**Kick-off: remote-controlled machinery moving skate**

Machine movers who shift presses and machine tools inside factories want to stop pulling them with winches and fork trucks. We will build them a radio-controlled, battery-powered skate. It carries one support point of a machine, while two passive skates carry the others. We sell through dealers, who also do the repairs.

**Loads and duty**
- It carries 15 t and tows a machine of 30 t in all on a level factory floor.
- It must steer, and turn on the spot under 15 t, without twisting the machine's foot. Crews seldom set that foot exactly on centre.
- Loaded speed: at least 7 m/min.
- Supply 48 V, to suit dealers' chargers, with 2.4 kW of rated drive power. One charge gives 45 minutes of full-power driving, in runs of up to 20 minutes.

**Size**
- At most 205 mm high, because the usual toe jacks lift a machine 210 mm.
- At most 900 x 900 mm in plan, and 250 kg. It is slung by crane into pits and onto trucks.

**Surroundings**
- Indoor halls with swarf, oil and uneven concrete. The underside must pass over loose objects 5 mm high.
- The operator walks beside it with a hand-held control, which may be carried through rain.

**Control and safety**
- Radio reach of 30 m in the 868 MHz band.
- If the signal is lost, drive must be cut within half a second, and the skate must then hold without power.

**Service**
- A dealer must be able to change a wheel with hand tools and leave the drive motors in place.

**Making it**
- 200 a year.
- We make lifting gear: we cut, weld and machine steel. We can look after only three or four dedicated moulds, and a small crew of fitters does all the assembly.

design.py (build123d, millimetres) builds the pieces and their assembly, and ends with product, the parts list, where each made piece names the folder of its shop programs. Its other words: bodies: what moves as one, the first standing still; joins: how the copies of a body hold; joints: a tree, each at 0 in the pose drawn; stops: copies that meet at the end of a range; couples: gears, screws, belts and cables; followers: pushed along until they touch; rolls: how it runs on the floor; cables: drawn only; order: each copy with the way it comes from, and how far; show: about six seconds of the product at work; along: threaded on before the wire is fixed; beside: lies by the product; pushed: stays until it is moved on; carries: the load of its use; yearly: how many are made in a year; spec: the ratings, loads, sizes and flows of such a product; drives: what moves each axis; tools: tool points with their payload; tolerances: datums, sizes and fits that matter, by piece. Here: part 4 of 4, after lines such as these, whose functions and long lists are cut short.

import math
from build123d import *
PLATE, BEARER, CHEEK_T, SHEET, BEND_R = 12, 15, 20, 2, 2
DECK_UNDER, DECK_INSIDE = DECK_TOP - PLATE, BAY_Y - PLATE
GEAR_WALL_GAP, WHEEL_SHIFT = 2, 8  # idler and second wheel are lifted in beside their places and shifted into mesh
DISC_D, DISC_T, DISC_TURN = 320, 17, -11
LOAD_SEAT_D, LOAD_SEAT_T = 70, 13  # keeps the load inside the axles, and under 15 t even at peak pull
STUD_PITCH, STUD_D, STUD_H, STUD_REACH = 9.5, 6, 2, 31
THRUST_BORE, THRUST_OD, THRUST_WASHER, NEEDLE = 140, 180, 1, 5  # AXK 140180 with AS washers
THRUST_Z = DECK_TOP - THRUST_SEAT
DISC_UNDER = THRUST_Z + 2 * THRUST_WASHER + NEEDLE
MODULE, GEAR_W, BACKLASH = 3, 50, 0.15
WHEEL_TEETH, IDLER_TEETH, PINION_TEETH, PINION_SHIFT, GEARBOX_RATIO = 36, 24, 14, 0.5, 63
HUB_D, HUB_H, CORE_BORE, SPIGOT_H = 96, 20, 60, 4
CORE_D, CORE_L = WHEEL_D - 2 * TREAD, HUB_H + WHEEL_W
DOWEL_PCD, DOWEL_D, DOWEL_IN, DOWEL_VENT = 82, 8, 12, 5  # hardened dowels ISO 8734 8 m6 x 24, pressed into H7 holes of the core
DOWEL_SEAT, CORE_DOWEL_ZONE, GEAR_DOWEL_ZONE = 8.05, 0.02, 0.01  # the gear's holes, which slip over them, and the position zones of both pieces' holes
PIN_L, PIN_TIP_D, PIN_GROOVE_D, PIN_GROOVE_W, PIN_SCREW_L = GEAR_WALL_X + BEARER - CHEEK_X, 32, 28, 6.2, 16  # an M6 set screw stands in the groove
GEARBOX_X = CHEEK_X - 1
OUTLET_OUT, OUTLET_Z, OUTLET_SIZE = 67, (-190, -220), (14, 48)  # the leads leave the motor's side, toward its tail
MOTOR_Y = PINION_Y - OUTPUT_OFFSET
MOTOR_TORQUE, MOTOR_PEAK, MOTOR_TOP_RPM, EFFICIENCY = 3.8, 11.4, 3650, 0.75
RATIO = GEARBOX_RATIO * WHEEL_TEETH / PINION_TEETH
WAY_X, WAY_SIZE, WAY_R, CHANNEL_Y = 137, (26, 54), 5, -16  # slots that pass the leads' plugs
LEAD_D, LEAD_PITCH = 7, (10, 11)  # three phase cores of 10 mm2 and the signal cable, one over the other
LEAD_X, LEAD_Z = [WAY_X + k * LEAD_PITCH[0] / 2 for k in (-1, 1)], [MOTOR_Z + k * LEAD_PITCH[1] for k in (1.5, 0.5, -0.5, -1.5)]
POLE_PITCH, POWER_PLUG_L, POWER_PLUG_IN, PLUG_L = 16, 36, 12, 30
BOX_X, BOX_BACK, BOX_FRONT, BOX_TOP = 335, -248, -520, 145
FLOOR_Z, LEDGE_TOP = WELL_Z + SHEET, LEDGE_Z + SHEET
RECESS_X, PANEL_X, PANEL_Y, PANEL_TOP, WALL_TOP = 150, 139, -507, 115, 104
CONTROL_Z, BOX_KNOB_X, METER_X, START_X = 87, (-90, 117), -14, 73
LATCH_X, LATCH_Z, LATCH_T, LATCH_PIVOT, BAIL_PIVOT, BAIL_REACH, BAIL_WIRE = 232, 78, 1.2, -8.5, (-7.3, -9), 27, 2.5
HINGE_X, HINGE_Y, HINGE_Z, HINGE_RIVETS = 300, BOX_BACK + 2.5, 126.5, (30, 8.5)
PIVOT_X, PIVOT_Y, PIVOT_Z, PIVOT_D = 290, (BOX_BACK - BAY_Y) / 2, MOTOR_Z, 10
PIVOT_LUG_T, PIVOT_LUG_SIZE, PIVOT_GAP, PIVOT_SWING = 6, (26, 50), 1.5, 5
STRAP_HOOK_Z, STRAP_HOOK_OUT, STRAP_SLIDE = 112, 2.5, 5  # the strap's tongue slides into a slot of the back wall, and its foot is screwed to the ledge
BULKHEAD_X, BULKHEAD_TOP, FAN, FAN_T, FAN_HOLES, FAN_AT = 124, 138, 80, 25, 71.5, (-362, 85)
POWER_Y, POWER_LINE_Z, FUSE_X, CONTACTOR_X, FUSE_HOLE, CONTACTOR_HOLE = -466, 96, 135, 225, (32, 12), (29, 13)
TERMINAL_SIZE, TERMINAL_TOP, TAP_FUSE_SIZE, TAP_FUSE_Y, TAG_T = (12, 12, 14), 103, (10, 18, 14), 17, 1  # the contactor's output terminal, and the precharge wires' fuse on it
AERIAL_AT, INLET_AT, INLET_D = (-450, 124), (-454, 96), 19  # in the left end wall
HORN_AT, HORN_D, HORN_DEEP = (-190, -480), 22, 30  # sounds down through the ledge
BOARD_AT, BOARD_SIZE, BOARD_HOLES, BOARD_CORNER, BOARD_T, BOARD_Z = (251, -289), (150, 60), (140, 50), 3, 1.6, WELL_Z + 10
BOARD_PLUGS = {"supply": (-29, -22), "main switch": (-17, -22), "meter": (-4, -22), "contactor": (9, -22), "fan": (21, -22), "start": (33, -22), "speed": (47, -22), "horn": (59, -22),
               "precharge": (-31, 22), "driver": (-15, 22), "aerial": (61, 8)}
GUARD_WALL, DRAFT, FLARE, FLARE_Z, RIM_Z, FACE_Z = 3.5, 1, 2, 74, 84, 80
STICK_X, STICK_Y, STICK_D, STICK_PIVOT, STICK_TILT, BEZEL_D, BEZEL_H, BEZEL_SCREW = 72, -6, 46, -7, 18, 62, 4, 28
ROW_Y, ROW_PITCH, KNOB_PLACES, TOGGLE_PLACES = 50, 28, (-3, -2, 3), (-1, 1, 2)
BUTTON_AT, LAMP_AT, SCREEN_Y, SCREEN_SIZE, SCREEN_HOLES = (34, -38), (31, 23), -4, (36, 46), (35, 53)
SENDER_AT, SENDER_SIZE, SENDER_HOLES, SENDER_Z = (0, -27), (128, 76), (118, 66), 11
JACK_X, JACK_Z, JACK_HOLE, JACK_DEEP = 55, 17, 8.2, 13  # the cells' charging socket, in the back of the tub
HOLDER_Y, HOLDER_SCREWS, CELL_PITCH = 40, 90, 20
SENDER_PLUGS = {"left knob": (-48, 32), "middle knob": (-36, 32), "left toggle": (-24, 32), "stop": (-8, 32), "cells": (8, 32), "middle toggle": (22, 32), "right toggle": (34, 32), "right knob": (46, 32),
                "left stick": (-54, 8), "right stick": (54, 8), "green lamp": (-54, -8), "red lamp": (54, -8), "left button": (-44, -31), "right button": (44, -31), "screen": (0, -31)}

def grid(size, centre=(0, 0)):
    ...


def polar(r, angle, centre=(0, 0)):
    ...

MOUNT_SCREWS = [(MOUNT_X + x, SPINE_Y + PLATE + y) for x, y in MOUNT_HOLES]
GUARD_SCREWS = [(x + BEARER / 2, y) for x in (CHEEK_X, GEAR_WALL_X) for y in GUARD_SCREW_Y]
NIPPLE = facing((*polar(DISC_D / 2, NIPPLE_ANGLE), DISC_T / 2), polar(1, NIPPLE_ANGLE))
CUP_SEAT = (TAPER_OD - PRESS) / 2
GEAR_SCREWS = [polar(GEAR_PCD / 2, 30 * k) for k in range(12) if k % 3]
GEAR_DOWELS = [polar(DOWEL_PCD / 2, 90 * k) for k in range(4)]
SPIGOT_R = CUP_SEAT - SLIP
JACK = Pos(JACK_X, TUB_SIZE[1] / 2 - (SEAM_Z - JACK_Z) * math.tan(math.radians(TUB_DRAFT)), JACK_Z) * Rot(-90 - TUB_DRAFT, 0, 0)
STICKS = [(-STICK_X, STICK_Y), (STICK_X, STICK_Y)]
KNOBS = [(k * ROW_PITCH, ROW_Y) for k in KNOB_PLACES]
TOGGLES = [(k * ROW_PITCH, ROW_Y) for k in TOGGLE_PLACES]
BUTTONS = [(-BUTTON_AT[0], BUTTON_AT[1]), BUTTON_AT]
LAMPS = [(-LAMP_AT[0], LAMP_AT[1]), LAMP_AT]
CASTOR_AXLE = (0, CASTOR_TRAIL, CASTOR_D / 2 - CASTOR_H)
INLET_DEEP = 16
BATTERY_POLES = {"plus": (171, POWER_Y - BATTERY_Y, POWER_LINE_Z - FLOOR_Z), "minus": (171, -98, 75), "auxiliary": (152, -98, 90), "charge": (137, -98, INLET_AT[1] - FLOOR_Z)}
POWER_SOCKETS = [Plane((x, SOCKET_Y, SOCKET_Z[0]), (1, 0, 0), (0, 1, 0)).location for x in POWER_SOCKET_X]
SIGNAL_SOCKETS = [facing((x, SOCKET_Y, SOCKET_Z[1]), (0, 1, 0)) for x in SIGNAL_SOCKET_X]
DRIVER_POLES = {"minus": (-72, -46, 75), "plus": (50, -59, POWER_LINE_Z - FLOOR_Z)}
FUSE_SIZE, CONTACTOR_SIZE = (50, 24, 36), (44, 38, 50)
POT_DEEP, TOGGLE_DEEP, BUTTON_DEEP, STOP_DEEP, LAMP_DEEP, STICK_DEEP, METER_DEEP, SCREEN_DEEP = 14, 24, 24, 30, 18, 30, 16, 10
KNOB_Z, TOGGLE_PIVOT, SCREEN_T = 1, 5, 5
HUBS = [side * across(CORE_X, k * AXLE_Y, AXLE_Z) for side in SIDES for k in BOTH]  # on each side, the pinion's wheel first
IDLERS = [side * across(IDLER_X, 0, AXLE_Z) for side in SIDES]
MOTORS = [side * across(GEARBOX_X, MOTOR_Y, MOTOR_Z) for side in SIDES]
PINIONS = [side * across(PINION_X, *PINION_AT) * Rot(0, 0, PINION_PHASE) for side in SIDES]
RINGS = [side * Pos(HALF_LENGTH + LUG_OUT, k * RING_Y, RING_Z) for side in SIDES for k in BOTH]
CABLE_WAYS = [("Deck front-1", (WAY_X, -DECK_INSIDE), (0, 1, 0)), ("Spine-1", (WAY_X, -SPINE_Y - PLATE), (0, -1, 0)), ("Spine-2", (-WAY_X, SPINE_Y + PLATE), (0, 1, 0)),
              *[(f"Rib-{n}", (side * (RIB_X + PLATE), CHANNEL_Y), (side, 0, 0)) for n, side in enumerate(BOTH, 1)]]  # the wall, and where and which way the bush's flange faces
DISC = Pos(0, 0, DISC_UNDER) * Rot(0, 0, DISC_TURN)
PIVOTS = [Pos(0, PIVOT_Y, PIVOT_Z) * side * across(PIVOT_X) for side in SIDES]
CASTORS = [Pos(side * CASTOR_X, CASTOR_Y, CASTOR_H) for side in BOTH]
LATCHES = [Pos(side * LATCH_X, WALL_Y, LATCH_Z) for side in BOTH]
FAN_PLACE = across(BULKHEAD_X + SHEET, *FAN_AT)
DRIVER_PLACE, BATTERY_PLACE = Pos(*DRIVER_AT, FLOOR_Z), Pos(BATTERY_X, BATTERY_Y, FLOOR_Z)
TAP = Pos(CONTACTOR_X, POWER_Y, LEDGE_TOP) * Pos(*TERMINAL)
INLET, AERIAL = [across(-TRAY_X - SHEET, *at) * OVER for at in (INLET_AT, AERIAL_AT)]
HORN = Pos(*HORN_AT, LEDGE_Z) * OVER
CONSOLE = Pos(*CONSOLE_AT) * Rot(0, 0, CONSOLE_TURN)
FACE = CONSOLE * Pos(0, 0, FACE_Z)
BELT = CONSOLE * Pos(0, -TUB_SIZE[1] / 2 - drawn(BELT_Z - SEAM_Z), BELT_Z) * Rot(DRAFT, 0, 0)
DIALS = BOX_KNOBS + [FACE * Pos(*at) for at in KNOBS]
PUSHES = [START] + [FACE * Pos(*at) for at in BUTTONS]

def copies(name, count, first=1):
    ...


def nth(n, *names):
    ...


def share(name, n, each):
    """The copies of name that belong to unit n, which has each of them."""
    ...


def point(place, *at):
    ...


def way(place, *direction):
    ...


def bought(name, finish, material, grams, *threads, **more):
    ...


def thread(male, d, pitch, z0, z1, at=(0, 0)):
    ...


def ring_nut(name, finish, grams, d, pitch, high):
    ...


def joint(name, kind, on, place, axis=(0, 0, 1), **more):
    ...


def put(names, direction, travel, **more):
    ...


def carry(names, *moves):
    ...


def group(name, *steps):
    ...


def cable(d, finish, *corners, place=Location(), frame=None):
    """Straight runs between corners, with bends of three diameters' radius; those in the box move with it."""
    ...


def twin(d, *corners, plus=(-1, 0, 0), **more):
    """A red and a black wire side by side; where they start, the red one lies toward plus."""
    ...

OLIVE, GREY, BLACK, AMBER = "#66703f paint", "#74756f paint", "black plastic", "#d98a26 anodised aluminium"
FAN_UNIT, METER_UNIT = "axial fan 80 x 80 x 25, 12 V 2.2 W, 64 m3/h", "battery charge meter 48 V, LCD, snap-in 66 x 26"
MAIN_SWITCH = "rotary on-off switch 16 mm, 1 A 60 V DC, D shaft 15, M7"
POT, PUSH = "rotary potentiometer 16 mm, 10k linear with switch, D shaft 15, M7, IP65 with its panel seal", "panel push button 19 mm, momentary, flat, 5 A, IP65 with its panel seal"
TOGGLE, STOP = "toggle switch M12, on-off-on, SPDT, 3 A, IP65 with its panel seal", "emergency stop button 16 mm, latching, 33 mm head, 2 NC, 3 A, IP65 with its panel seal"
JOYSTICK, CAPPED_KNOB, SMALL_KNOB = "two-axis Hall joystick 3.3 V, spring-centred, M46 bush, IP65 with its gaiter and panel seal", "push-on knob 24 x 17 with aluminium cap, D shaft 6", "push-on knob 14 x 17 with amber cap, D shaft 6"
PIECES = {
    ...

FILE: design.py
    "Cable entry": bought("cable entry grommet with strain relief, slit to each hole, for eight 7 mm cables in a 26 x 54 slot, EPDM", "black rubber", "rubber", 13),
    "Charging inlet": bought("keyed charging socket GX20 with screw cap, 2 poles, 15 A, M19", "nickel", "zinc", 25, thread(True, INLET_D, 1, 0, -9)),
    "Horn": bought("piezo sounder 12 V 0.5 W, 100 dB, panel mount M22", BLACK, "plastic", 20, thread(True, HORN_D, 1, 0, -12)),
    "Horn nut": ring_nut("panel nut M22x1, 27 across flats, nylon", BLACK, 1, HORN_D, 1, 4),
    "Aerial": bought("puck aerial 868 MHz, 30 x 10, stud M12", BLACK, "plastic", 15, thread(True, 12, 1, 0, -8)),
    "Aerial nut": ring_nut("panel nut M12x1, 14 across flats", "nickel", 1.1, 12, 1, 2.5),
    "Meter case": bought(METER_UNIT, BLACK, "ABS", 25),
    "Meter window": bought(METER_UNIT, "#1fa84f plastic", "acrylic", 1),
    "Box knob": bought(CAPPED_KNOB, BLACK, "ABS", 6),
    "Box knob cap": bought(CAPPED_KNOB, "aluminium", "aluminium", 1),
    **{name: bought(unit, "zinc steel", "steel", 7, thread(True, 7, 0.75, -SHEET, 5)) for name, unit in (("Main switch", MAIN_SWITCH), ("Potentiometer", POT))},
    **{name: bought(unit, "aluminium", "aluminium", 1.5) for name, unit in (("Main switch shaft", MAIN_SWITCH), ("Potentiometer shaft", POT))},
    **{name: ring_nut("panel nut M7x0.75, 10 across flats", "nickel", 0.7, 7, 0.75, 2) for name in ("Main switch nut", "Potentiometer nut")},
    "Button body": bought(PUSH, "stainless steel", "stainless steel 304", 20, thread(True, 19, 1, 0, -14)),
    "Button": bought(PUSH, "stainless steel", "stainless steel 304", 4),
    **{name: ring_nut("hex lock nut M19x1, 22 across flats, 2.5 high", "nickel", 2.6, 19, 1, 2.5) for name in ("Button nut", "Inlet nut")},

    "Seam seal": bought("closed-cell silicone foam cord 1.6, joined to a ring 700 long", "black foam", "foam", 0.6),
    "Socket cap": bought("rubber sealing cap for a DC socket with a 10 mm collar, EPDM", "black rubber", "rubber", 0.3),
    "Cell holder": bought("holder for two 18650 cells in series, with leads, protection board, thermistor and 8.4 V charging input", BLACK, "PP", 18),
    "Joystick base": bought(JOYSTICK, BLACK, "PA6", 55, thread(True, STICK_D, 1.5, 0, -20)),
    "Joystick": bought(JOYSTICK, BLACK, "PA6", 25),
    "Joystick nut": ring_nut("slotted ring nut M46x1.5, nylon", BLACK, 3, STICK_D, 1.5, 4),
    "Console knob": bought(SMALL_KNOB, BLACK, "ABS", 3),
    "Console knob cap": bought(SMALL_KNOB, AMBER, "aluminium", 0.5),
    "Speed knob": bought("push-on knob 17 x 19, amber aluminium, D shaft 6", AMBER, "aluminium", 8),
    "Toggle switch": bought(TOGGLE, "#3a3a3c plastic", "plastic and brass", 16, thread(True, 12, 1, -SHEET, 8)),
    "Toggle lever": bought(TOGGLE, "chrome", "brass", 4),
    "Toggle nut": ring_nut("panel nut M12x1, 19 across flats", "nickel", 3.8, 12, 1, 2.5),
    "Toggle boot": bought("half boot for a toggle switch, M12x1", BLACK, "plastic", 1, thread(False, 12, 1, 2.5, 8)),
    "Stop switch": bought(STOP, "#e8931c plastic", "PA6", 14, thread(True, 16, 1, 0, -10)),
    "Stop head": bought(STOP, "#d9222e plastic", "PA6", 8),
    "Stop nut": ring_nut("hex lock nut M16x1, 19 across flats, 2.5 high", "nickel", 2.1, 16, 1, 2.5),
    "Green lamp": bought("LED signal lamp 8 mm, green, 3.3 V 10 mA, IP65 with its panel seal", "#25c9a4 plastic", "plastic", 3, thread(True, 8, 0.75, 0, -12)),
    "Red lamp": bought("LED signal lamp 8 mm, red, 3.3 V 10 mA, IP65 with its panel seal", "#c8233c plastic", "plastic", 3, thread(True, 8, 0.75, 0, -12)),
    "Lamp nut": ring_nut("panel nut M8x0.75, 11 across flats", "nickel", 1, 8, 0.75, 2.5),
    "Screen": bought("LCD module 2.2 inch, I2C, 3.3 V 20 mA", "#5b5a6c plastic", "glass and plastic", 22, *[thread(False, 2, 0.4, 0, -SCREEN_T, at) for at in grid(SCREEN_HOLES)]),
}

HANDS = ("right", "left")
WHEELS = ["right drive", "right wheel", "left drive", "left wheel"]
KNOB_JOINTS = ["main switch", "speed limit", "left trim", "right trim", "console speed"]
DIAL_PIECES = [nth(n, name, f"{name} shaft", f"{name} nut") for name, count in (("Main switch", 1), ("Potentiometer", 4)) for n in range(1, count + 1)]
KNOB_PIECES = [nth(1, "Box knob", "Box knob cap"), nth(2, "Box knob", "Box knob cap"), nth(1, "Console knob", "Console knob cap"), nth(2, "Console knob", "Console knob cap"), ["Speed knob-1"]]
PUSH_JOINTS = ["start button", "horn button", "link button"]
MOTOR_CASE = ("Gearbox", "Motor housing", "Motor stator", "Motor brake", "Brake cover")
BOX_COUNTS = {"Tray": 1, "Front wall": 1, "End wall": 1, "Inlet wall": 1, "Battery stop": 1, "Bulkhead": 1, "Box lug": 4, "Doubler": 2, "Pivot pin": 2, "Pivot clip": 2, "Castor bracket": 1, "Left castor bracket": 1, "Bracket screw": 4, "Bracket nut": 4, "Castor plate": 2, "Castor screw": 8, "Castor nut": 8,
              "Hinge fixed leaf": 2, "Tray rivet": 4, "Latch base": 2, "Latch rivet": 4, "Battery": 1, "Battery pad": 2, "Battery strap": 2, "Strap screw": 2, "Strap nut": 2, "Motor driver": 1, "Driver stud": 4, "Driver nut": 4,
              "Fuse": 1, "Contactor": 1, "Precharge fuse": 1, "Terminal screw": 1, "Ledge stud": 4, "Ledge nut": 4, "Fan frame": 1, "Fan screw": 4, "Fan nut": 4, "Control board": 1, "Standoff": 4, "Board screw": 4, "Cable entry": 1, "Charging inlet": 1, "Inlet nut": 1,
              "Horn": 1, "Horn nut": 1, "Aerial": 1, "Aerial nut": 1, "Meter case": 1, "Meter window": 1, "Main switch": 1, "Main switch nut": 1, "Potentiometer": 1, "Potentiometer nut": 1, "Button body": 1, "Button nut": 1, "Power plug": 2, "Signal plug": 3}
CONSOLE_COUNTS = {"Console tub": 1, "Charging socket": 1, "Socket nut": 1, "Socket cap": 1, "Seam seal": 1, "Panel gasket": 1, "Screen window": 1, "Console guard": 1, "Tub screw": 4, "Console panel": 1, "Panel screw": 4, "Belt bracket": 2, "Belt screw": 4, "Transmitter board": 1, "Transmitter screw": 4, "Cell holder": 1, "Holder screw": 2,
                  "Cell": 2, "Joystick base": 2, "Joystick nut": 2, "Stick bezel": 1, "Bezel screw": 2, "Toggle switch": 3, "Toggle nut": 3, "Toggle boot": 3, "Stop switch": 1, "Stop nut": 1, "Green lamp": 1, "Red lamp": 1, "Lamp nut": 2, "Screen": 1, "Screen screw": 4}

BODIES = {
    "frame": ["Deck-1"],
    "console": [copy for name, count in CONSOLE_COUNTS.items() for copy in copies(name, count)] + copies("Potentiometer", 3, 2) + copies("Potentiometer nut", 3, 2) + copies("Button body", 2, 2) + copies("Button nut", 2, 2),
    "turntable": nth(1, "Turntable", "Load seat", "Turntable seal", "Grease nipple", "King pin", "Thrust washer", "King washer", "King screw"),
    **{name: nth(n, "Wheel core", "Tread", "Wheel gear") + share("Gear screw", n, len(GEAR_SCREWS)) + share("Gear dowel", n, len(GEAR_DOWELS)) + share("Bearing cup", n, 2) + share("Wheel seal", n, 2) for n, name in enumerate(WHEELS, 1)},
    **{f"{hand} idler": [f"Idler-{n}"] + share("Idler bearing cup", n, 2) for n, hand in enumerate(HANDS, 1)},
    **{f"{hand} pinion": nth(n, "Gearbox output", "Pinion") for n, hand in enumerate(HANDS, 1)},
    **{f"{hand} rotor": [f"Motor rotor-{n}"] for n, hand in enumerate(HANDS, 1)},
    **{f"ring {n}": [f"Lifting ring-{n}"] for n in range(1, 5)},
    "box": [copy for name, count in BOX_COUNTS.items() for copy in copies(name, count)],
    "lid": ["Lid-1"] + copies("Lid seal", 2) + copies("Hinge lid leaf", 2) + copies("Lid rivet", 4) + copies("Latch catch", 2) + copies("Catch rivet", 4),
    "fan": ["Fan rotor-1"],
    "needles": ["Needle cage-1"],
    **{f"{hand} {part}": [f"{piece}-{n}"] for n, hand in enumerate(HANDS, 1) for part, piece in (("swivel", "Castor fork"), ("castor", "Castor wheel"), ("latch", "Latch lever"), ("bail", "Latch bail"))},
    **{name: [dial[1], *knob] for name, dial, knob in zip(KNOB_JOINTS, DIAL_PIECES, KNOB_PIECES)},
    **{name: [f"Button-{n}"] for n, name in enumerate(PUSH_JOINTS, 1)},
    **{f"{hand} stick": [f"Joystick-{n}"] for n, hand in enumerate(HANDS[::-1], 1)},
    **{f"toggle {n}": [f"Toggle lever-{n}"] for n in range(1, 4)},
    "stop button": ["Stop head-1"],
}

WELDS = [("Deck-1", other) for other in ["Deck front-1", "Deck back-1"] + copies("Cheek", 2) + copies("Spine", 2) + copies("Rib", 2)]
WELDS += [(cheek, other) for cheek in copies("Cheek", 2) for other in ["Deck front-1", "Deck back-1"] + copies("Spine", 2)]
WELDS += [(f"{side.title()} facing-1", other) for side in ("front", "back") for other in ("Deck-1", f"Deck {side}-1")]
WELDS += [(rib, spine) for rib in copies("Rib", 2) for spine in copies("Spine", 2)]
for n, wall in enumerate(("End wall-1", "Inlet wall-1"), 1):
    WELDS += [(girder, other) for girder in ("Deck front-1", "Deck back-1") for other in nth(n, "End plate", "Gear wall")] + [("Deck front-1", f"Frame lug-{n}")]
    WELDS += [(f"Motor mount-{n}", f"Spine-{3 - n}")] + [(f"Gear guard-{n}", bridge) for bridge in share("Guard bridge", n, 2)]
    WELDS += [(f"Bay web-{n}", other) for other in nth(n, "Cheek", "End plate", "Gear wall")]
    WELDS += [(f"End plate-{n}", lug) for lug in share("Ring lug", n, 4)] + [(wall, "Tray-1"), (wall, "Front wall-1")]
    WELDS += [(f"Doubler-{n}", other) for other in ("Tray-1", wall)]
WELDS += [("Tray-1", other) for other in ["Front wall-1", "Bulkhead-1", "Battery stop-1"] + copies("Box lug", 4)]
WELDS += [("Turntable-1", "Load seat-1")]

CLINCHED = [copy for name in ("Standoff", "Strap nut", "Driver stud", "Ledge stud") for copy in copies(name, BOX_COUNTS[name])]
PRESSES = [("King pin-1", "Turntable-1"), ("Turntable seal-1", "Turntable-1"), ("King bush-1", "Deck-1")] + [(copy, "Tray-1") for copy in CLINCHED + ["Cable entry-1"]] + [(pad, "Deck-1") for pad in copies("Rim pad", 4)]
PRESSES += [(f"{name}-{2 * n - k}", f"{seat}-{n}") for n in range(1, 5) for name in ("Bearing cup", "Wheel seal") for k, seat in enumerate(("Wheel core", "Wheel gear"))]
PRESSES += [(dowel, f"Wheel core-{n}") for n in range(1, 5) for dowel in share("Gear dowel", n, len(GEAR_DOWELS))]
PRESSES += [(copy, f"Idler-{n}") for n in (1, 2) for copy in share("Idler bearing cup", n, 2)]
PRESSES += [nth(n, *pair) for n in (1, 2) for pair in (("Pinion bush", "Cheek"), ("Pinion bearing cup", "Pinion bush"), ("Outboard bearing cup", "Gear wall"))]
PRESSES += [(knob[0], dial[1]) for knob, dial in zip(KNOB_PIECES, DIAL_PIECES)]
PRESSES += [(f"Cable bush-{n}", wall) for n, (wall, _, _) in enumerate(CABLE_WAYS, 1)]
PLUGGED = [(plug, "Motor driver-1") for plug in copies("Power plug", 2) + copies("Signal plug", 3)]

# The axles, the king screw and the screws of gears, idler pins, gearboxes, guards and covers are set with thread locker, which isn't listed
JOINS = [[*pair, "weld"] for pair in WELDS] + [[*pair, "press"] for pair in PRESSES + PLUGGED]
JOINS += [[f"Tread-{n}", f"Wheel core-{n}", "overmould"] for n in range(1, 5)] + [[*pair, "glue"] for n in (1, 2) for pair in (nth(n, "Battery pad", "Battery strap"), (f"Lid seal-{n}", "Lid-1"))]
JOINS += [["Screen window-1", "Console panel-1", "glue"], ["Socket cap-1", "Charging socket-1", "press"], ["Meter case-1", "Front wall-1", "snap"]] + [[cell, "Cell holder-1", "snap"] for cell in copies("Cell", 2)]

AXLE_WAY = (-1, 0, 0)  # a positive turn drives toward +y
LID_OPEN, LATCH_OPEN, BAIL_OPEN, CARRIED = 95.5, 100, 140, 150
JOINTS = [
    *[joint(name, "hinge", "frame", hub * Pos(0, 0, CORE_L / 2), AXLE_WAY) for name, hub in zip(WHEELS, HUBS)],
    joint("turntable", "hinge", "frame", Pos(0, 0, DISC_UNDER)),
    joint("needles", "hinge", "frame", Pos(0, 0, THRUST_Z + THRUST_WASHER)),
    *[joint(f"{hand} {part}", "hinge", "frame", places[n], AXLE_WAY) for n, hand in enumerate(HANDS) for part, places in (("idler", IDLERS), ("pinion", PINIONS), ("rotor", MOTORS))],
    *[joint(f"ring {n}", "hinge", "frame", place, way(place, 0, -1, 0), slack=True) for n, place in enumerate(RINGS, 1)],
    joint("box", "hinge", "frame", Pos(0, PIVOT_Y, PIVOT_Z), AXLE_WAY, range=[0, PIVOT_SWING], holds_by="load"),  # the floor moves it, and where the floor falls away it sinks as far
    joint("fan", "hinge", "box", FAN_PLACE, (1, 0, 0)),
    *[joint(f"{hand} swivel", "hinge", "box", place) for hand, place in zip(HANDS, CASTORS)],
    *[joint(f"{hand} castor", "hinge", f"{hand} swivel", place * Pos(*CASTOR_AXLE), AXLE_WAY) for hand, place in zip(HANDS, CASTORS)],
    *[joint(f"{hand} latch", "hinge", "box", place * Pos(0, LATCH_PIVOT, 0), AXLE_WAY, range=[0, LATCH_OPEN], holds_by="hand") for hand, place in zip(HANDS, LATCHES)],
    *[joint(f"{hand} bail", "hinge", f"{hand} latch", place * Pos(0, *BAIL_PIVOT), (1, 0, 0), range=[0, BAIL_OPEN]) for hand, place in zip(HANDS, LATCHES)],
    joint("lid", "hinge", "box", Pos(0, HINGE_Y, HINGE_Z), AXLE_WAY, range=[0, LID_OPEN], holds_by="hand", after={f"{hand} {part}": angle for hand in HANDS for part, angle in (("latch", LATCH_OPEN), ("bail", BAIL_OPEN))}),
    joint("console", "slide", "frame", CONSOLE, range=[0, CARRIED], loose=True),
    *[joint(name, "hinge", "box" if n < 2 else "console", place, way(place, 0, 0, -1), range=[-150, 150] if n else [0, 30]) for n, (name, place) in enumerate(zip(KNOB_JOINTS, DIALS))],
    *[joint(name, "slide", "box" if n < 1 else "console", place, way(place, 0, 0, -1), range=[0, 2.5]) for n, (name, place) in enumerate(zip(PUSH_JOINTS, PUSHES))],
    *[joint(f"{hand} stick", "ball", "console", FACE * Pos(*at, STICK_PIVOT), range=[-STICK_TILT, STICK_TILT]) for hand, at in zip(HANDS[::-1], STICKS)],  # a sprung gimbal that doesn't twist
    *[joint(f"toggle {n}", "hinge", "console", FACE * Pos(*at, TOGGLE_PIVOT), way(FACE, 1, 0, 0), range=[-13, 13]) for n, at in enumerate(TOGGLES, 1)],
    joint("stop button", "slide", "console", FACE * Pos(0, ROW_Y), (0, 0, -1), range=[0, 4]),
]

COUPLES = [couple for n, hand in enumerate(HANDS, 1) for couple in (
    {"follows": f"{hand} pinion", "drive": f"{hand} drive", "ratio": -WHEEL_TEETH / PINION_TEETH, "between": [f"Pinion-{n}", f"Wheel gear-{2 * n - 1}"]},
    {"follows": f"{hand} rotor", "drive": f"{hand} pinion", "ratio": GEARBOX_RATIO, "between": [f"Motor rotor-{n}", f"Gearbox output-{n}"], "unit": True},
    {"follows": f"{hand} idler", "drive": f"{hand} drive", "ratio": -WHEEL_TEETH / IDLER_TEETH, "between": [f"Idler-{n}", f"Wheel gear-{2 * n - 1}"]},
    {"follows": f"{hand} wheel", "drive": f"{hand} idler", "ratio": -IDLER_TEETH / WHEEL_TEETH, "between": [f"Wheel gear-{2 * n}", f"Idler-{n}"]})]

# Rails
#   48 V power, 60 A running and 100 A at most: battery, fuse 100 A, contactor, driver, in 16 mm2 cable; minus runs straight to the driver.
#   Each motor: one channel of the driver, 30 A and 90 A peak, by three cores of 10 mm2; its Hall sensors (5 V), its thermistor and its brake (48 V, 0.4 A) by an 8-core cable.
#     The driver gives peak current for 20 s at low speed, and folds the current back from 120 C in a winding.
#   48 V control, 0.3 A: the battery's fused outlet, main switch, control board and charge meter.
#   Precharge, 0.8 A at most: from the control rail by a relay and 68 ohms to the contactor's output. The contactor closes once the driver has 90% of the battery's volts.
#     Feed and sense wire both start at a 2 A fuse on that terminal.
#   12 V, 0.8 A, from the board's converter: contactor coil, fan, horn and the two relays, each on a transistor of its own.
#   3.3 V, 0.15 A, from the board's regulator: processor, stop monitor, radio, start button, speed limit and the contactor's mirror contact; a serial lead carries the speeds to the driver.
#   Console, 7.4 V and 3.3 V, 0.2 A: two cells, fuse 0.5 A, the left knob's switch, stop button and transmitter board, with sticks, knobs, toggles, buttons, lamps and screen.
#   Charging: 54.6 V, 12 A, from the inlet in the left end wall to the battery's protection board; 8.4 V at the console's socket, through its protection board.
#   Stop: the button's two contacts, in series, break the console's whole supply. On the skate two channels each stop the drives 0.3 s after the last valid telegram:
#     the processor opens the coil's minus and takes ENABLE away; the monitor, which hears the radio for itself, drops a relay that breaks the coil's plus and the ENABLE line.
#     The driver goes dead and both brakes close. A new start needs the start button, centred sticks, and the mirror contact and the relay both seen open.
# The thin wires in box and console are tied into looms; they are drawn singly
BOARD_TOP, LANE_Z, UPPER_LANE_Z = BOARD_Z + BOARD_T, 128, 134
OUTLET_X, OUTLET_Y = -OUTLET_Z[1] - GEARBOX_X, MOTOR_Y - OUTLET_OUT
WIRE, FINE_WIRE = 1.7, 1.2  # 0.5 and 0.25 mm2


def motor_leads(n):
    """From the plugs on the driver, with a bow that lets them be drawn, to the outlet of the front motor (0) or the back one (1)."""
    ends = [point(DRIVER_PLACE * POWER_SOCKETS[n], k * POLE_PITCH, 0, POWER_PLUG_L) for k in (1, 0, -1)] + [point(DRIVER_PLACE * SIGNAL_SOCKETS[n], 0, 0, PLUG_L)]
    heights = LEAD_Z[1:] + LEAD_Z[:1]
    under_deck = ([(LEAD_X[0], -OUTLET_Y), (OUTLET_X, -OUTLET_Y)], [(LEAD_X[1], CHANNEL_Y), (-WAY_X, CHANNEL_Y), (-WAY_X, OUTLET_Y), (-OUTLET_X, OUTLET_Y)])[n]
    return [cable(LEAD_D, finish, end, Vector(end) + (0, 14, 0), *[(x, y, z) for x, y in [(LEAD_X[n], y) for y in (BOX_BACK - 20, BOX_BACK + 6, -DECK_INSIDE + 10)] + under_deck])
            for end, z, finish in zip(ends[2::-1] + ends[3:], heights, ["orange rubber"] * 3 + ["black rubber"])]


def from_board(plug, z, lane, *corners):
    """Up from a plug of the control board to the height z, along y to its lane, and on through corners."""
    x, y = BOARD_AT[0] + BOARD_PLUGS[plug][0], BOARD_AT[1] + BOARD_PLUGS[plug][1]
    return [(x, y, BOARD_TOP), (x, y, z), *([(x, lane, z)] if lane else []), *corners]


def to_panel(plug, lane, x, deep):
    return from_board(plug, LANE_Z, lane, (x, lane, LANE_Z), (x, lane, CONTROL_Z), (x, PANEL_Y + deep, CONTROL_Z))


def from_sender(plug, *corners):
    x, y = SENDER_AT[0] + SENDER_PLUGS[plug][0], SENDER_AT[1] + SENDER_PLUGS[plug][1]
    return [(x, y, SENDER_Z + BOARD_T), (x, y, 30), *corners]


def to_control(plug, at, deep):
    return from_sender(plug, (*at, 42), (*at, FACE_Z - deep))


PLUS, MINUS, AUXILIARY, CHARGE = [point(BATTERY_PLACE, *BATTERY_POLES[pole]) for pole in ("plus", "minus", "auxiliary", "charge")]
DRIVER_PLUS, DRIVER_MINUS = [point(DRIVER_PLACE, *DRIVER_POLES[pole]) for pole in ("plus", "minus")]
FUSE_STUDS, CONTACTOR_STUDS = [[(x + side * (size[0] / 2 + 4), POWER_Y, POWER_LINE_Z) for side in (-1, 1)] for x, size in ((FUSE_X, FUSE_SIZE), (CONTACTOR_X, CONTACTOR_SIZE))]
SOCKET_TAIL, INLET_TAIL, AERIAL_TAIL, HORN_TAIL = [point(place, 0, 0, -deep) for place, deep in ((JACK, JACK_DEEP), (INLET, INLET_DEEP), (AERIAL, 8), (HORN, HORN_DEEP))]
CONTROL_TAIL, TAP_TAIL = point(DRIVER_PLACE * SIGNAL_SOCKETS[2], 0, 0, PLUG_L), point(TAP, 0, TAP_FUSE_Y + 5, TAP_FUSE_SIZE[2])
IN_CONSOLE = dict(place=CONSOLE, frame="console")
SHEATHED = [*[(f"{name} knob", at, POT_DEEP) for name, at in zip(("left", "middle", "right"), KNOBS)], *[(f"{name} toggle", at, TOGGLE_DEEP) for name, at in zip(("left", "middle", "right"), TOGGLES)],
            *[(f"{name} stick", at, STICK_DEEP) for name, at in zip(("left", "right"), STICKS)], ("screen", (0, SCREEN_Y), SCREEN_DEEP)]
PAIRED = [*[(f"{name} button", at, BUTTON_DEEP) for name, at in zip(("left", "right"), BUTTONS)], *[(f"{name} lamp", at, LAMP_DEEP) for name, at in zip(("green", "red"), LAMPS)], ("stop", (0, ROW_Y), STOP_DEEP)]
CABLES = [
    *motor_leads(0), *motor_leads(1),
    cable(8, "black rubber", MINUS, (BULKHEAD_X, *MINUS[1:]), Vector(DRIVER_MINUS) - (10, 0, 0), DRIVER_MINUS),
    cable(8, "red rubber", PLUS, FUSE_STUDS[0]),
    cable(8, "red rubber", FUSE_STUDS[1], CONTACTOR_STUDS[0]),
    cable(8, "red rubber", point(TAP, TERMINAL_SIZE[0] / 2, 0, POWER_LINE_Z - TERMINAL_TOP), (DRIVER_PLUS[0], POWER_Y, POWER_LINE_Z), DRIVER_PLUS),
    *twin(WIRE, *from_board("supply", LANE_Z, AUXILIARY[1], (*AUXILIARY[:2], LANE_Z), AUXILIARY)),
    *twin(WIRE, *to_panel("main switch", -453, BOX_KNOB_X[0], POT_DEEP)),
    *twin(WIRE, *to_panel("meter", -459, METER_X, METER_DEEP)),
    *twin(FINE_WIRE, *to_panel("start", -475, START_X, BUTTON_DEEP)),
    *twin(3.4, INLET_TAIL, (-180, *INLET_TAIL[1:]), (-130, *CHARGE[1:]), CHARGE, plus=(0, 0, 1)),
    *twin(WIRE, *from_board("horn", LANE_Z, -490, (-160, -490, LANE_Z), (*HORN_AT, LANE_Z), HORN_TAIL)),
    cable(4, "grey plastic", *from_board("contactor", UPPER_LANE_Z + 2, -400, (CONTACTOR_X + 10, POWER_Y, UPPER_LANE_Z + 2), (CONTACTOR_X + 10, POWER_Y, LEDGE_TOP + CONTACTOR_SIZE[2]))),  # coil and mirror contact
    *twin(WIRE, *from_board("precharge", UPPER_LANE_Z + 6, -410, (*TAP_TAIL[:2], UPPER_LANE_Z + 6), TAP_TAIL)),  # feed and sense
    *twin(WIRE, *from_board("fan", UPPER_LANE_Z - 2, -380, (BULKHEAD_X + 14, -380, UPPER_LANE_Z - 2), (BULKHEAD_X + 14, -380, FAN_AT[1] + FAN / 2))),
    cable(3, "grey plastic", *to_panel("speed", -483, BOX_KNOB_X[1], POT_DEEP)),
    cable(3, "grey plastic", *from_board("driver", CONTROL_TAIL[2], -289, Vector(CONTROL_TAIL) + (0, 30, 0), CONTROL_TAIL)),
    cable(2, "black plastic", *from_board("aerial", AERIAL_AT[1], AERIAL_AT[0], AERIAL_TAIL)),
    *[cable(2, "grey plastic", *to_control(*lead), **IN_CONSOLE) for lead in SHEATHED],
    *[wire for lead in PAIRED for wire in twin(FINE_WIRE, *to_control(*lead), plus=(0, -1, 0) if "lamp" in lead[0] else (-1, 0, 0), **IN_CONSOLE)],
    *twin(FINE_WIRE, *from_sender("cells", (35.5, HOLDER_Y - 12, 42), (35.5, HOLDER_Y - 12, SENDER_Z + 16)), **IN_CONSOLE),
    *twin(FINE_WIRE, SOCKET_TAIL, (JACK_X, HOLDER_Y + 10, SOCKET_TAIL[2]), (38.5, HOLDER_Y + 10, SOCKET_TAIL[2]), **IN_CONSOLE),
]

ABOVE, BELOW, FRONT, BACK, RIGHT, LEFT = (0, 0, 1), (0, 0, -1), (0, -1, 0), (0, 1, 0), (1, 0, 0), (-1, 0, 0)
OUTWARD, DROP = (RIGHT, LEFT), (0, 0, -170)


def first(*names):
    return {"put": list(names)}

def wheel_steps(n):
    out, inward = way(HUBS[n - 1], 0, 0, 1), way(HUBS[n - 1], 0, 0, -1)
    return [group(f"wheel {n}", first(f"Wheel core-{n}"), {"put": [f"Tread-{n}"], "in_place": "poured"},
                  put(share("Gear dowel", n, len(GEAR_DOWELS)), inward, 20), put([f"Wheel gear-{n}"], inward, 20), put(share("Gear screw", n, len(GEAR_SCREWS)), inward, 55),
                  put(nth(2 * n - 1, "Bearing cup", "Bearing cone"), inward, 40), put([f"Bearing sleeve-{n}"], out, 120), put(nth(2 * n, "Bearing cup", "Bearing cone"), out, 40),
                  put([f"Wheel seal-{2 * n - 1}"], inward, 20), put([f"Wheel seal-{2 * n}"], out, 20), put([f"Axle collar-{n}"], inward, 25)),
            carry([f"@wheel {n}"], out, DROP) if n % 2 else carry([f"@wheel {n}"], out, way(HUBS[n - 1], -WHEEL_SHIFT, 0, 0), DROP),
            group(f"axle {n}", first(f"Axle-{n}"), put([f"Seal spacer-{n}"], out, 45), put([f"Axle nut-{n}"], out, 20)),
            put([f"@axle {n}"], out, 220)]  # the ring in front of it is swung out level meanwhile, and the nut is drawn up last


def needle_bearing(name, n):
    return nth(n, f"{name} bearing cup", f"{name} bearing needles")


def side_steps(n):
    out, inward, motor = OUTWARD[n - 1], OUTWARD[2 - n], MOTORS[n - 1]
    return [carry(needle_bearing("Outboard", n), way(motor, 0, 0, 20), DROP), *wheel_steps(2 * n - 1),
            group(f"idler {n}", first(f"Idler-{n}"), put(needle_bearing("Idler", 2 * n - 1), inward, 35), put(needle_bearing("Idler", 2 * n), out, 35)),
            carry([f"@idler {n}"], way(motor, -WHEEL_SHIFT, 0, 0), DROP), put(share("Idler washer", n, 2), BELOW, 170),
            carry([f"Idler pin-{n}"], way(motor, 0, 0, PIN_L + 2), DROP), put([f"Idler screw-{n}"], BELOW, 60), *wheel_steps(2 * n),
            put([f"Outboard washer-{n}"], BELOW, 170), carry([f"Pinion-{n}"], way(motor, 0, 0, -95), DROP), carry([f"Pinion washer-{n}"], way(motor, 0, 0, -55), DROP),
            group(f"pinion bush {n}", first(f"Pinion bush-{n}"), put(needle_bearing("Pinion", n), out, 25)), carry([f"@pinion bush {n}"], way(motor, 0, 0, -55), DROP)]


def motor_steps(n):
    return [group(f"gearmotor {n}", first(*nth(n, *MOTOR_CASE, "Motor rotor", "Gearbox output"))),
            carry([f"@gearmotor {n}"], way(MOTORS[n - 1], 0, 0, -32), DROP), put(share("Gearbox screw", n, len(MOUNT_SCREWS)), BELOW, 80),
            group(f"gear guard {n}", first(f"Gear guard-{n}"), put(share("Guard bridge", n, 2), ABOVE, 40)),
            put([f"@gear guard {n}"], BELOW, 60), put(share("Guard screw", n, len(GUARD_SCREWS)), BELOW, 30)]


def knob_steps(n, out):
    return [put(DIAL_PIECES[n - 1][2:], out, 30), put(KNOB_PIECES[n - 1], out, 30)]


LIFT = (0, 0, 130)
# The seats in cheeks and gear walls are line-bored on the welded frame before its end plates go on, and those in the end plates after, with the bar guided in the cheek
FRAME_STEPS = [first("Deck-1"), put(copies("Cheek", 2), BELOW, 140), put(["Deck front-1", "Deck back-1"], BELOW, 140), put(copies("Spine", 2), BELOW, 140), put(copies("Rib", 2), BELOW, 140), put(copies("Motor mount", 2), BELOW, 140),
               put(copies("Bay web", 2), BELOW, 140), put(copies("Gear wall", 2), BELOW, 140), put(["Front facing-1"], FRONT, 20), put(["Back facing-1"], BACK, 20), put(copies("Frame lug", 2), FRONT, 30),
               *[step for n, out in enumerate(OUTWARD, 1) for step in (put([f"End plate-{n}"], out, 30), put(share("Lifting ring", n, 2), out, 30), put(share("Ring lug", n, 4), out, 40))]]
# The motors' plugs are led through the bare slots, and the split bushes are then closed round the leads
BUSH_STEPS = [carry([f"Cable bush-{n}"], [15 * v for v in out], DROP) for n, (_, _, out) in enumerate(CABLE_WAYS, 1)]
TURNTABLE_STEPS = [put(["King bush-1"], BELOW, 150), put(copies("Rim pad", 4), ABOVE, 20), put(["Needle cage-1", *copies("Thrust washer", 2)], ABOVE, 20),
                   group("turntable", first("Turntable-1"), put(["Load seat-1"], ABOVE, 20), put(["King pin-1"], BELOW, 30), put(["Turntable seal-1"], BELOW, 30), put(["Grease nipple-1"], way(DISC * NIPPLE, *ABOVE), 20)),
                   put(["@turntable"], ABOVE, 40), put(["King washer-1"], BELOW, 150), put(["King screw-1"], BELOW, 150)]
BOX_STEPS = [first("Tray-1"), put(CLINCHED, BELOW, 60), put(["Front wall-1"], FRONT, 30), put(["End wall-1"], RIGHT, 20), put(["Inlet wall-1"], LEFT, 20), put(["Battery stop-1"], ABOVE, 130), put(["Bulkhead-1"], ABOVE, 130), put(copies("Box lug", 4), BACK, 30), put(copies("Doubler", 2), ABOVE, 100),
             put(nth(1, "Castor bracket", "Left castor bracket"), BELOW, 70), *[put(nth(n, "Castor plate", "Castor fork", "Castor wheel"), BELOW, 70) for n in (1, 2)], put(copies("Castor screw", 8), ABOVE, 80), put(copies("Castor nut", 8), BELOW, 70),
             *[step for n, out in enumerate(OUTWARD, 1) for step in (put(share("Bracket screw", n, 2), out, 20), carry(share("Bracket nut", n, 2), [-12 * v for v in out], LIFT))],
             *[put(nth(n, "Latch base", "Latch lever", "Latch bail"), FRONT, 30) for n in (1, 2)],
             put(copies("Latch rivet", 4), FRONT, 30, aside={f"Latch lever-{n}": [0, 0, 60] for n in (1, 2)}),  # the levers are swung open
             *[step for n in (1, 2) for step in (carry(DIAL_PIECES[n - 1][:2], (0, 20, 0), LIFT), *knob_steps(n, FRONT))],
             put(nth(1, "Button body", "Button"), FRONT, 45), carry(["Button nut-1"], (0, 25, 0), LIFT), put(nth(1, "Meter case", "Meter window"), FRONT, 40),
             put(["Horn-1"], BELOW, 70), put(["Horn nut-1"], ABOVE, 80),
             put(["Aerial-1", "Charging inlet-1"], LEFT, 40), carry(["Inlet nut-1"], (20, 0, 0), LIFT), carry(["Aerial nut-1"], (10, 0, 0), LIFT),
             put(["Control board-1"], ABOVE, 130), put(copies("Board screw", 4), ABOVE, 130),
             put(["Motor driver-1"], ABOVE, 130), put(copies("Driver nut", 4), ABOVE, 120), put(nth(1, "Fuse", "Contactor"), ABOVE, 80), put(copies("Ledge nut", 4), ABOVE, 120),
             put(nth(1, "Fan frame", "Fan rotor"), ABOVE, 130), carry(copies("Fan screw", 4), (-40, 0, 0), LIFT), carry(copies("Fan nut", 4), (9, 0, 0), LIFT),
             put(["Precharge fuse-1"], ABOVE, 50), put(["Terminal screw-1"], ABOVE, 50), put(["Battery-1"], ABOVE, 130),
             *[step for n in (1, 2) for step in (group(f"strap {n}", first(f"Battery strap-{n}"), put([f"Battery pad-{n}"], BELOW, 80)), carry([f"@strap {n}"], (0, -STRAP_SLIDE, 0), LIFT))], put(copies("Strap screw", 2), ABOVE, 120),
             group("lid", first("Lid-1"), put(copies("Lid seal", 2), BELOW, 70), put(copies("Latch catch", 2), FRONT, 20), put(copies("Catch rivet", 4), FRONT, 20)),
             put(["@lid"], ABOVE, 70, aside={f"Latch bail-{n}": [0, -15, 0] for n in (1, 2)}),  # the bails are swung out
             *[put(nth(n, "Hinge fixed leaf", "Hinge lid leaf"), BACK, 40) for n in (1, 2)], put(copies("Tray rivet", 4) + copies("Lid rivet", 4), BACK, 40)]
CLOSING_STEPS = [put(["@box"], FRONT, 60), *[step for n, out in enumerate(OUTWARD, 1) for step in (put([f"Pivot pin-{n}"], out, 110), put([f"Pivot clip-{n}"], way(PIVOTS[n - 1], -1, 0, 0), 4))],
                 *[{**carry(names, (0, out, 0), LIFT), "aside": {copy: [0, 0, 200] for copy in BODIES["lid"]}}  # the lid is swung open
                   for names, out in ((copies("Power plug", 2), 24), (copies("Signal plug", 3), 11), (["Cable entry-1"], -12))],
                 put(["Belly plate-1"], BELOW, 40), put(copies("Belly screw", 8), BELOW, 40), *[carry([f"Bay cover-{n}"], [16 * v for v in out], LIFT) for n, out in enumerate(OUTWARD, 1)], put(copies("Cover screw", 4), ABOVE, 50)]
PANEL_STEPS = [first("Console panel-1"), put(["Screen window-1"], BELOW, 20), put(["Screen-1"], BELOW, 20), put(copies("Screen screw", 4), ABOVE, 20),
               *[step for n in (3, 4, 5) for step in (put(DIAL_PIECES[n - 1][:2], BELOW, 30), *knob_steps(n, ABOVE))],
               *[put(nth(n, "Toggle switch", "Toggle lever"), BELOW, 45) for n in (1, 2, 3)], put(copies("Toggle nut", 3), ABOVE, 35), put(copies("Toggle boot", 3), ABOVE, 35),
               *[put(nth(n, "Button body", "Button"), ABOVE, 55) for n in (2, 3)], put(copies("Button nut", 2, 2), BELOW, 30),
               put(nth(1, "Green lamp", "Red lamp"), ABOVE, 50), put(copies("Lamp nut", 2), BELOW, 30), put(nth(1, "Stop switch", "Stop head"), ABOVE, 60), put(["Stop nut-1"], BELOW, 35),
               *[put(nth(n, "Joystick base", "Joystick"), ABOVE, 60) for n in (1, 2)], put(copies("Joystick nut", 2), BELOW, 35), put(["Stick bezel-1"], ABOVE, 55), put(copies("Bezel screw", 2), ABOVE, 55)]
CONSOLE_STEPS = [first("Console tub-1"), put(["Charging socket-1"], way(CONSOLE * JACK, *ABOVE), 30), carry(["Socket nut-1"], way(CONSOLE * JACK, 0, 0, -14), LIFT),
                 put(nth(1, "Transmitter board", "Cell holder"), ABOVE, 60), put(copies("Transmitter screw", 4) + copies("Holder screw", 2), ABOVE, 60), put(copies("Cell", 2), ABOVE, 60),
                 group("guard", first("Console guard-1"), put(copies("Belt bracket", 2), way(BELT, *FRONT), 20), put(copies("Belt screw", 4), way(BELT, *FRONT), 20),
                       put(["Panel gasket-1"], ABOVE, 80), group("panel", *PANEL_STEPS), put(["@panel"], ABOVE, 110), put(copies("Panel screw", 4), ABOVE, 80)),
                 put(["Seam seal-1"], ABOVE, 20), put(["@guard"], ABOVE, 30), put(copies("Tub screw", 4), BELOW, 70), put(["Socket cap-1"], way(CONSOLE * JACK, *ABOVE), 10)]

# Any gear goes on any core: the dowel holes of each are placed from its joint face (A), its register (B) and the first of them (C)
TOLERANCES = {name: {"general": "ISO 2768-mK",
                     "datums": [[*polar(DOWEL_PCD / 2, 45), face], [register, 0, face + SPIGOT_H / 2], [(DOWEL_PCD + d) / 2, 0, z]],
                     "features": [{"at": [*at, z], "size": size, "position": zone} for at in GEAR_DOWELS]}
              for name, face, register, d, z, size, zone in (("Wheel core", 0, CUP_SEAT, DOWEL_D, DOWEL_IN / 2, "H7", CORE_DOWEL_ZONE),
                                                             ("Wheel gear", GEAR_W, SPIGOT_R, DOWEL_SEAT, GEAR_W - DOWEL_IN / 2, "H6", GEAR_DOWEL_ZONE))}

PAYLOAD = 15000

product = {
    "name": "Remote-controlled machinery moving skate, 15 t",
    "yearly": 200,
    "pieces": PIECES,
    "bodies": BODIES,
    "joins": JOINS,
    "tolerances": TOLERANCES,
    "joints": JOINTS,
    "stops": [{"joint": "box", "at": PIVOT_SWING, "between": ["Frame lug-1", "Tray-1"]},
              {"joint": "lid", "at": 0, "between": ["Lid seal-1", "End wall-1"]}, {"joint": "lid", "at": LID_OPEN, "between": ["Lid-1", "Deck-1"]}],
    "couples": COUPLES,
    "followers": [{"joint": f"{hand} bail", "between": nth(n, "Latch bail", "Latch catch"), "pushed": True} for n, hand in enumerate(HANDS, 1)],  # once slack, a bail swings freely
    "rolls": {"along": [0, 1, 0], "wheels": [[name, f"Tread-{n}"] for n, name in enumerate(WHEELS, 1)] + [[f"{hand} castor", f"Castor wheel-{n}"] for n, hand in enumerate(HANDS, 1)]},
    # Pull: 13 kN rated, against 9 kN for 30 t on a level floor; 8.1 m/min at rated torque and 9.9 running light, for half an hour at a time at full power.
    # A spin on the spot under 15 t asks 1070 N m a side at a tread friction of 0.6, and 1220 at 0.7; the peak is 1385.
    # The gearbox gives 180 N m at rated torque, 415 to 475 for the seconds of such a turn and 540 at peak, and bears no side load.
    # The case-hardened flanks bear 970 MPa at rated torque, 1580 in the turn and 1690 at peak, or 1110, 1800 and 1920 with a face-load factor of 1.3,
    # against 1500 for endless life and 2400 for 100000 tooth loads, which are over 30000 quarter turns of the loaded skate.
    "drives": [{"joint": f"{hand} drive", "by": nth(n, "Motor stator", "Motor rotor"), "rated": round(MOTOR_TORQUE * RATIO * EFFICIENCY), "peak": round(MOTOR_PEAK * RATIO * EFFICIENCY),
                "speed": round(6 * MOTOR_TOP_RPM / RATIO), "brake": True} for n, hand in enumerate(HANDS, 1)],
    "tools": [{"on": "Load seat-1", "at": [0, 0, DISC_UNDER + DISC_T + LOAD_SEAT_T + STUD_H], "payload_kg": PAYLOAD}],
    "carries": [{"on": ["Load seat-1"], "newtons": round(PAYLOAD * 9.81)}],
    "cables": CABLES,
    "beside": ["Console tub-1"],
    "order": [*FRAME_STEPS, *side_steps(1), *side_steps(2), *motor_steps(1), *motor_steps(2), *BUSH_STEPS, *TURNTABLE_STEPS, group("box", *BOX_STEPS), *CLOSING_STEPS, group("console", *CONSOLE_STEPS), put(["@console"], ABOVE, 200)],
    "show": [{"move": {"console": CARRIED}, "seconds": 0.7},
             {"move": {"left stick.tilt": -STICK_TILT, "right stick.tilt": -STICK_TILT}, "seconds": 0.5},
             {"move": {"roll": 400}, "seconds": 2},
             {"move": {"left stick.tilt": STICK_TILT, "right stick.tilt": STICK_TILT, "turntable": -90}, "seconds": 1},
             {"move": {"roll": 0, "turntable": -180}, "seconds": 2},
             {"move": {"left stick.tilt": 0, "right stick.tilt": 0}, "seconds": 0.5}],
    "spec": {"grams": 190000, "volts": 48, "watts": 2400},
}
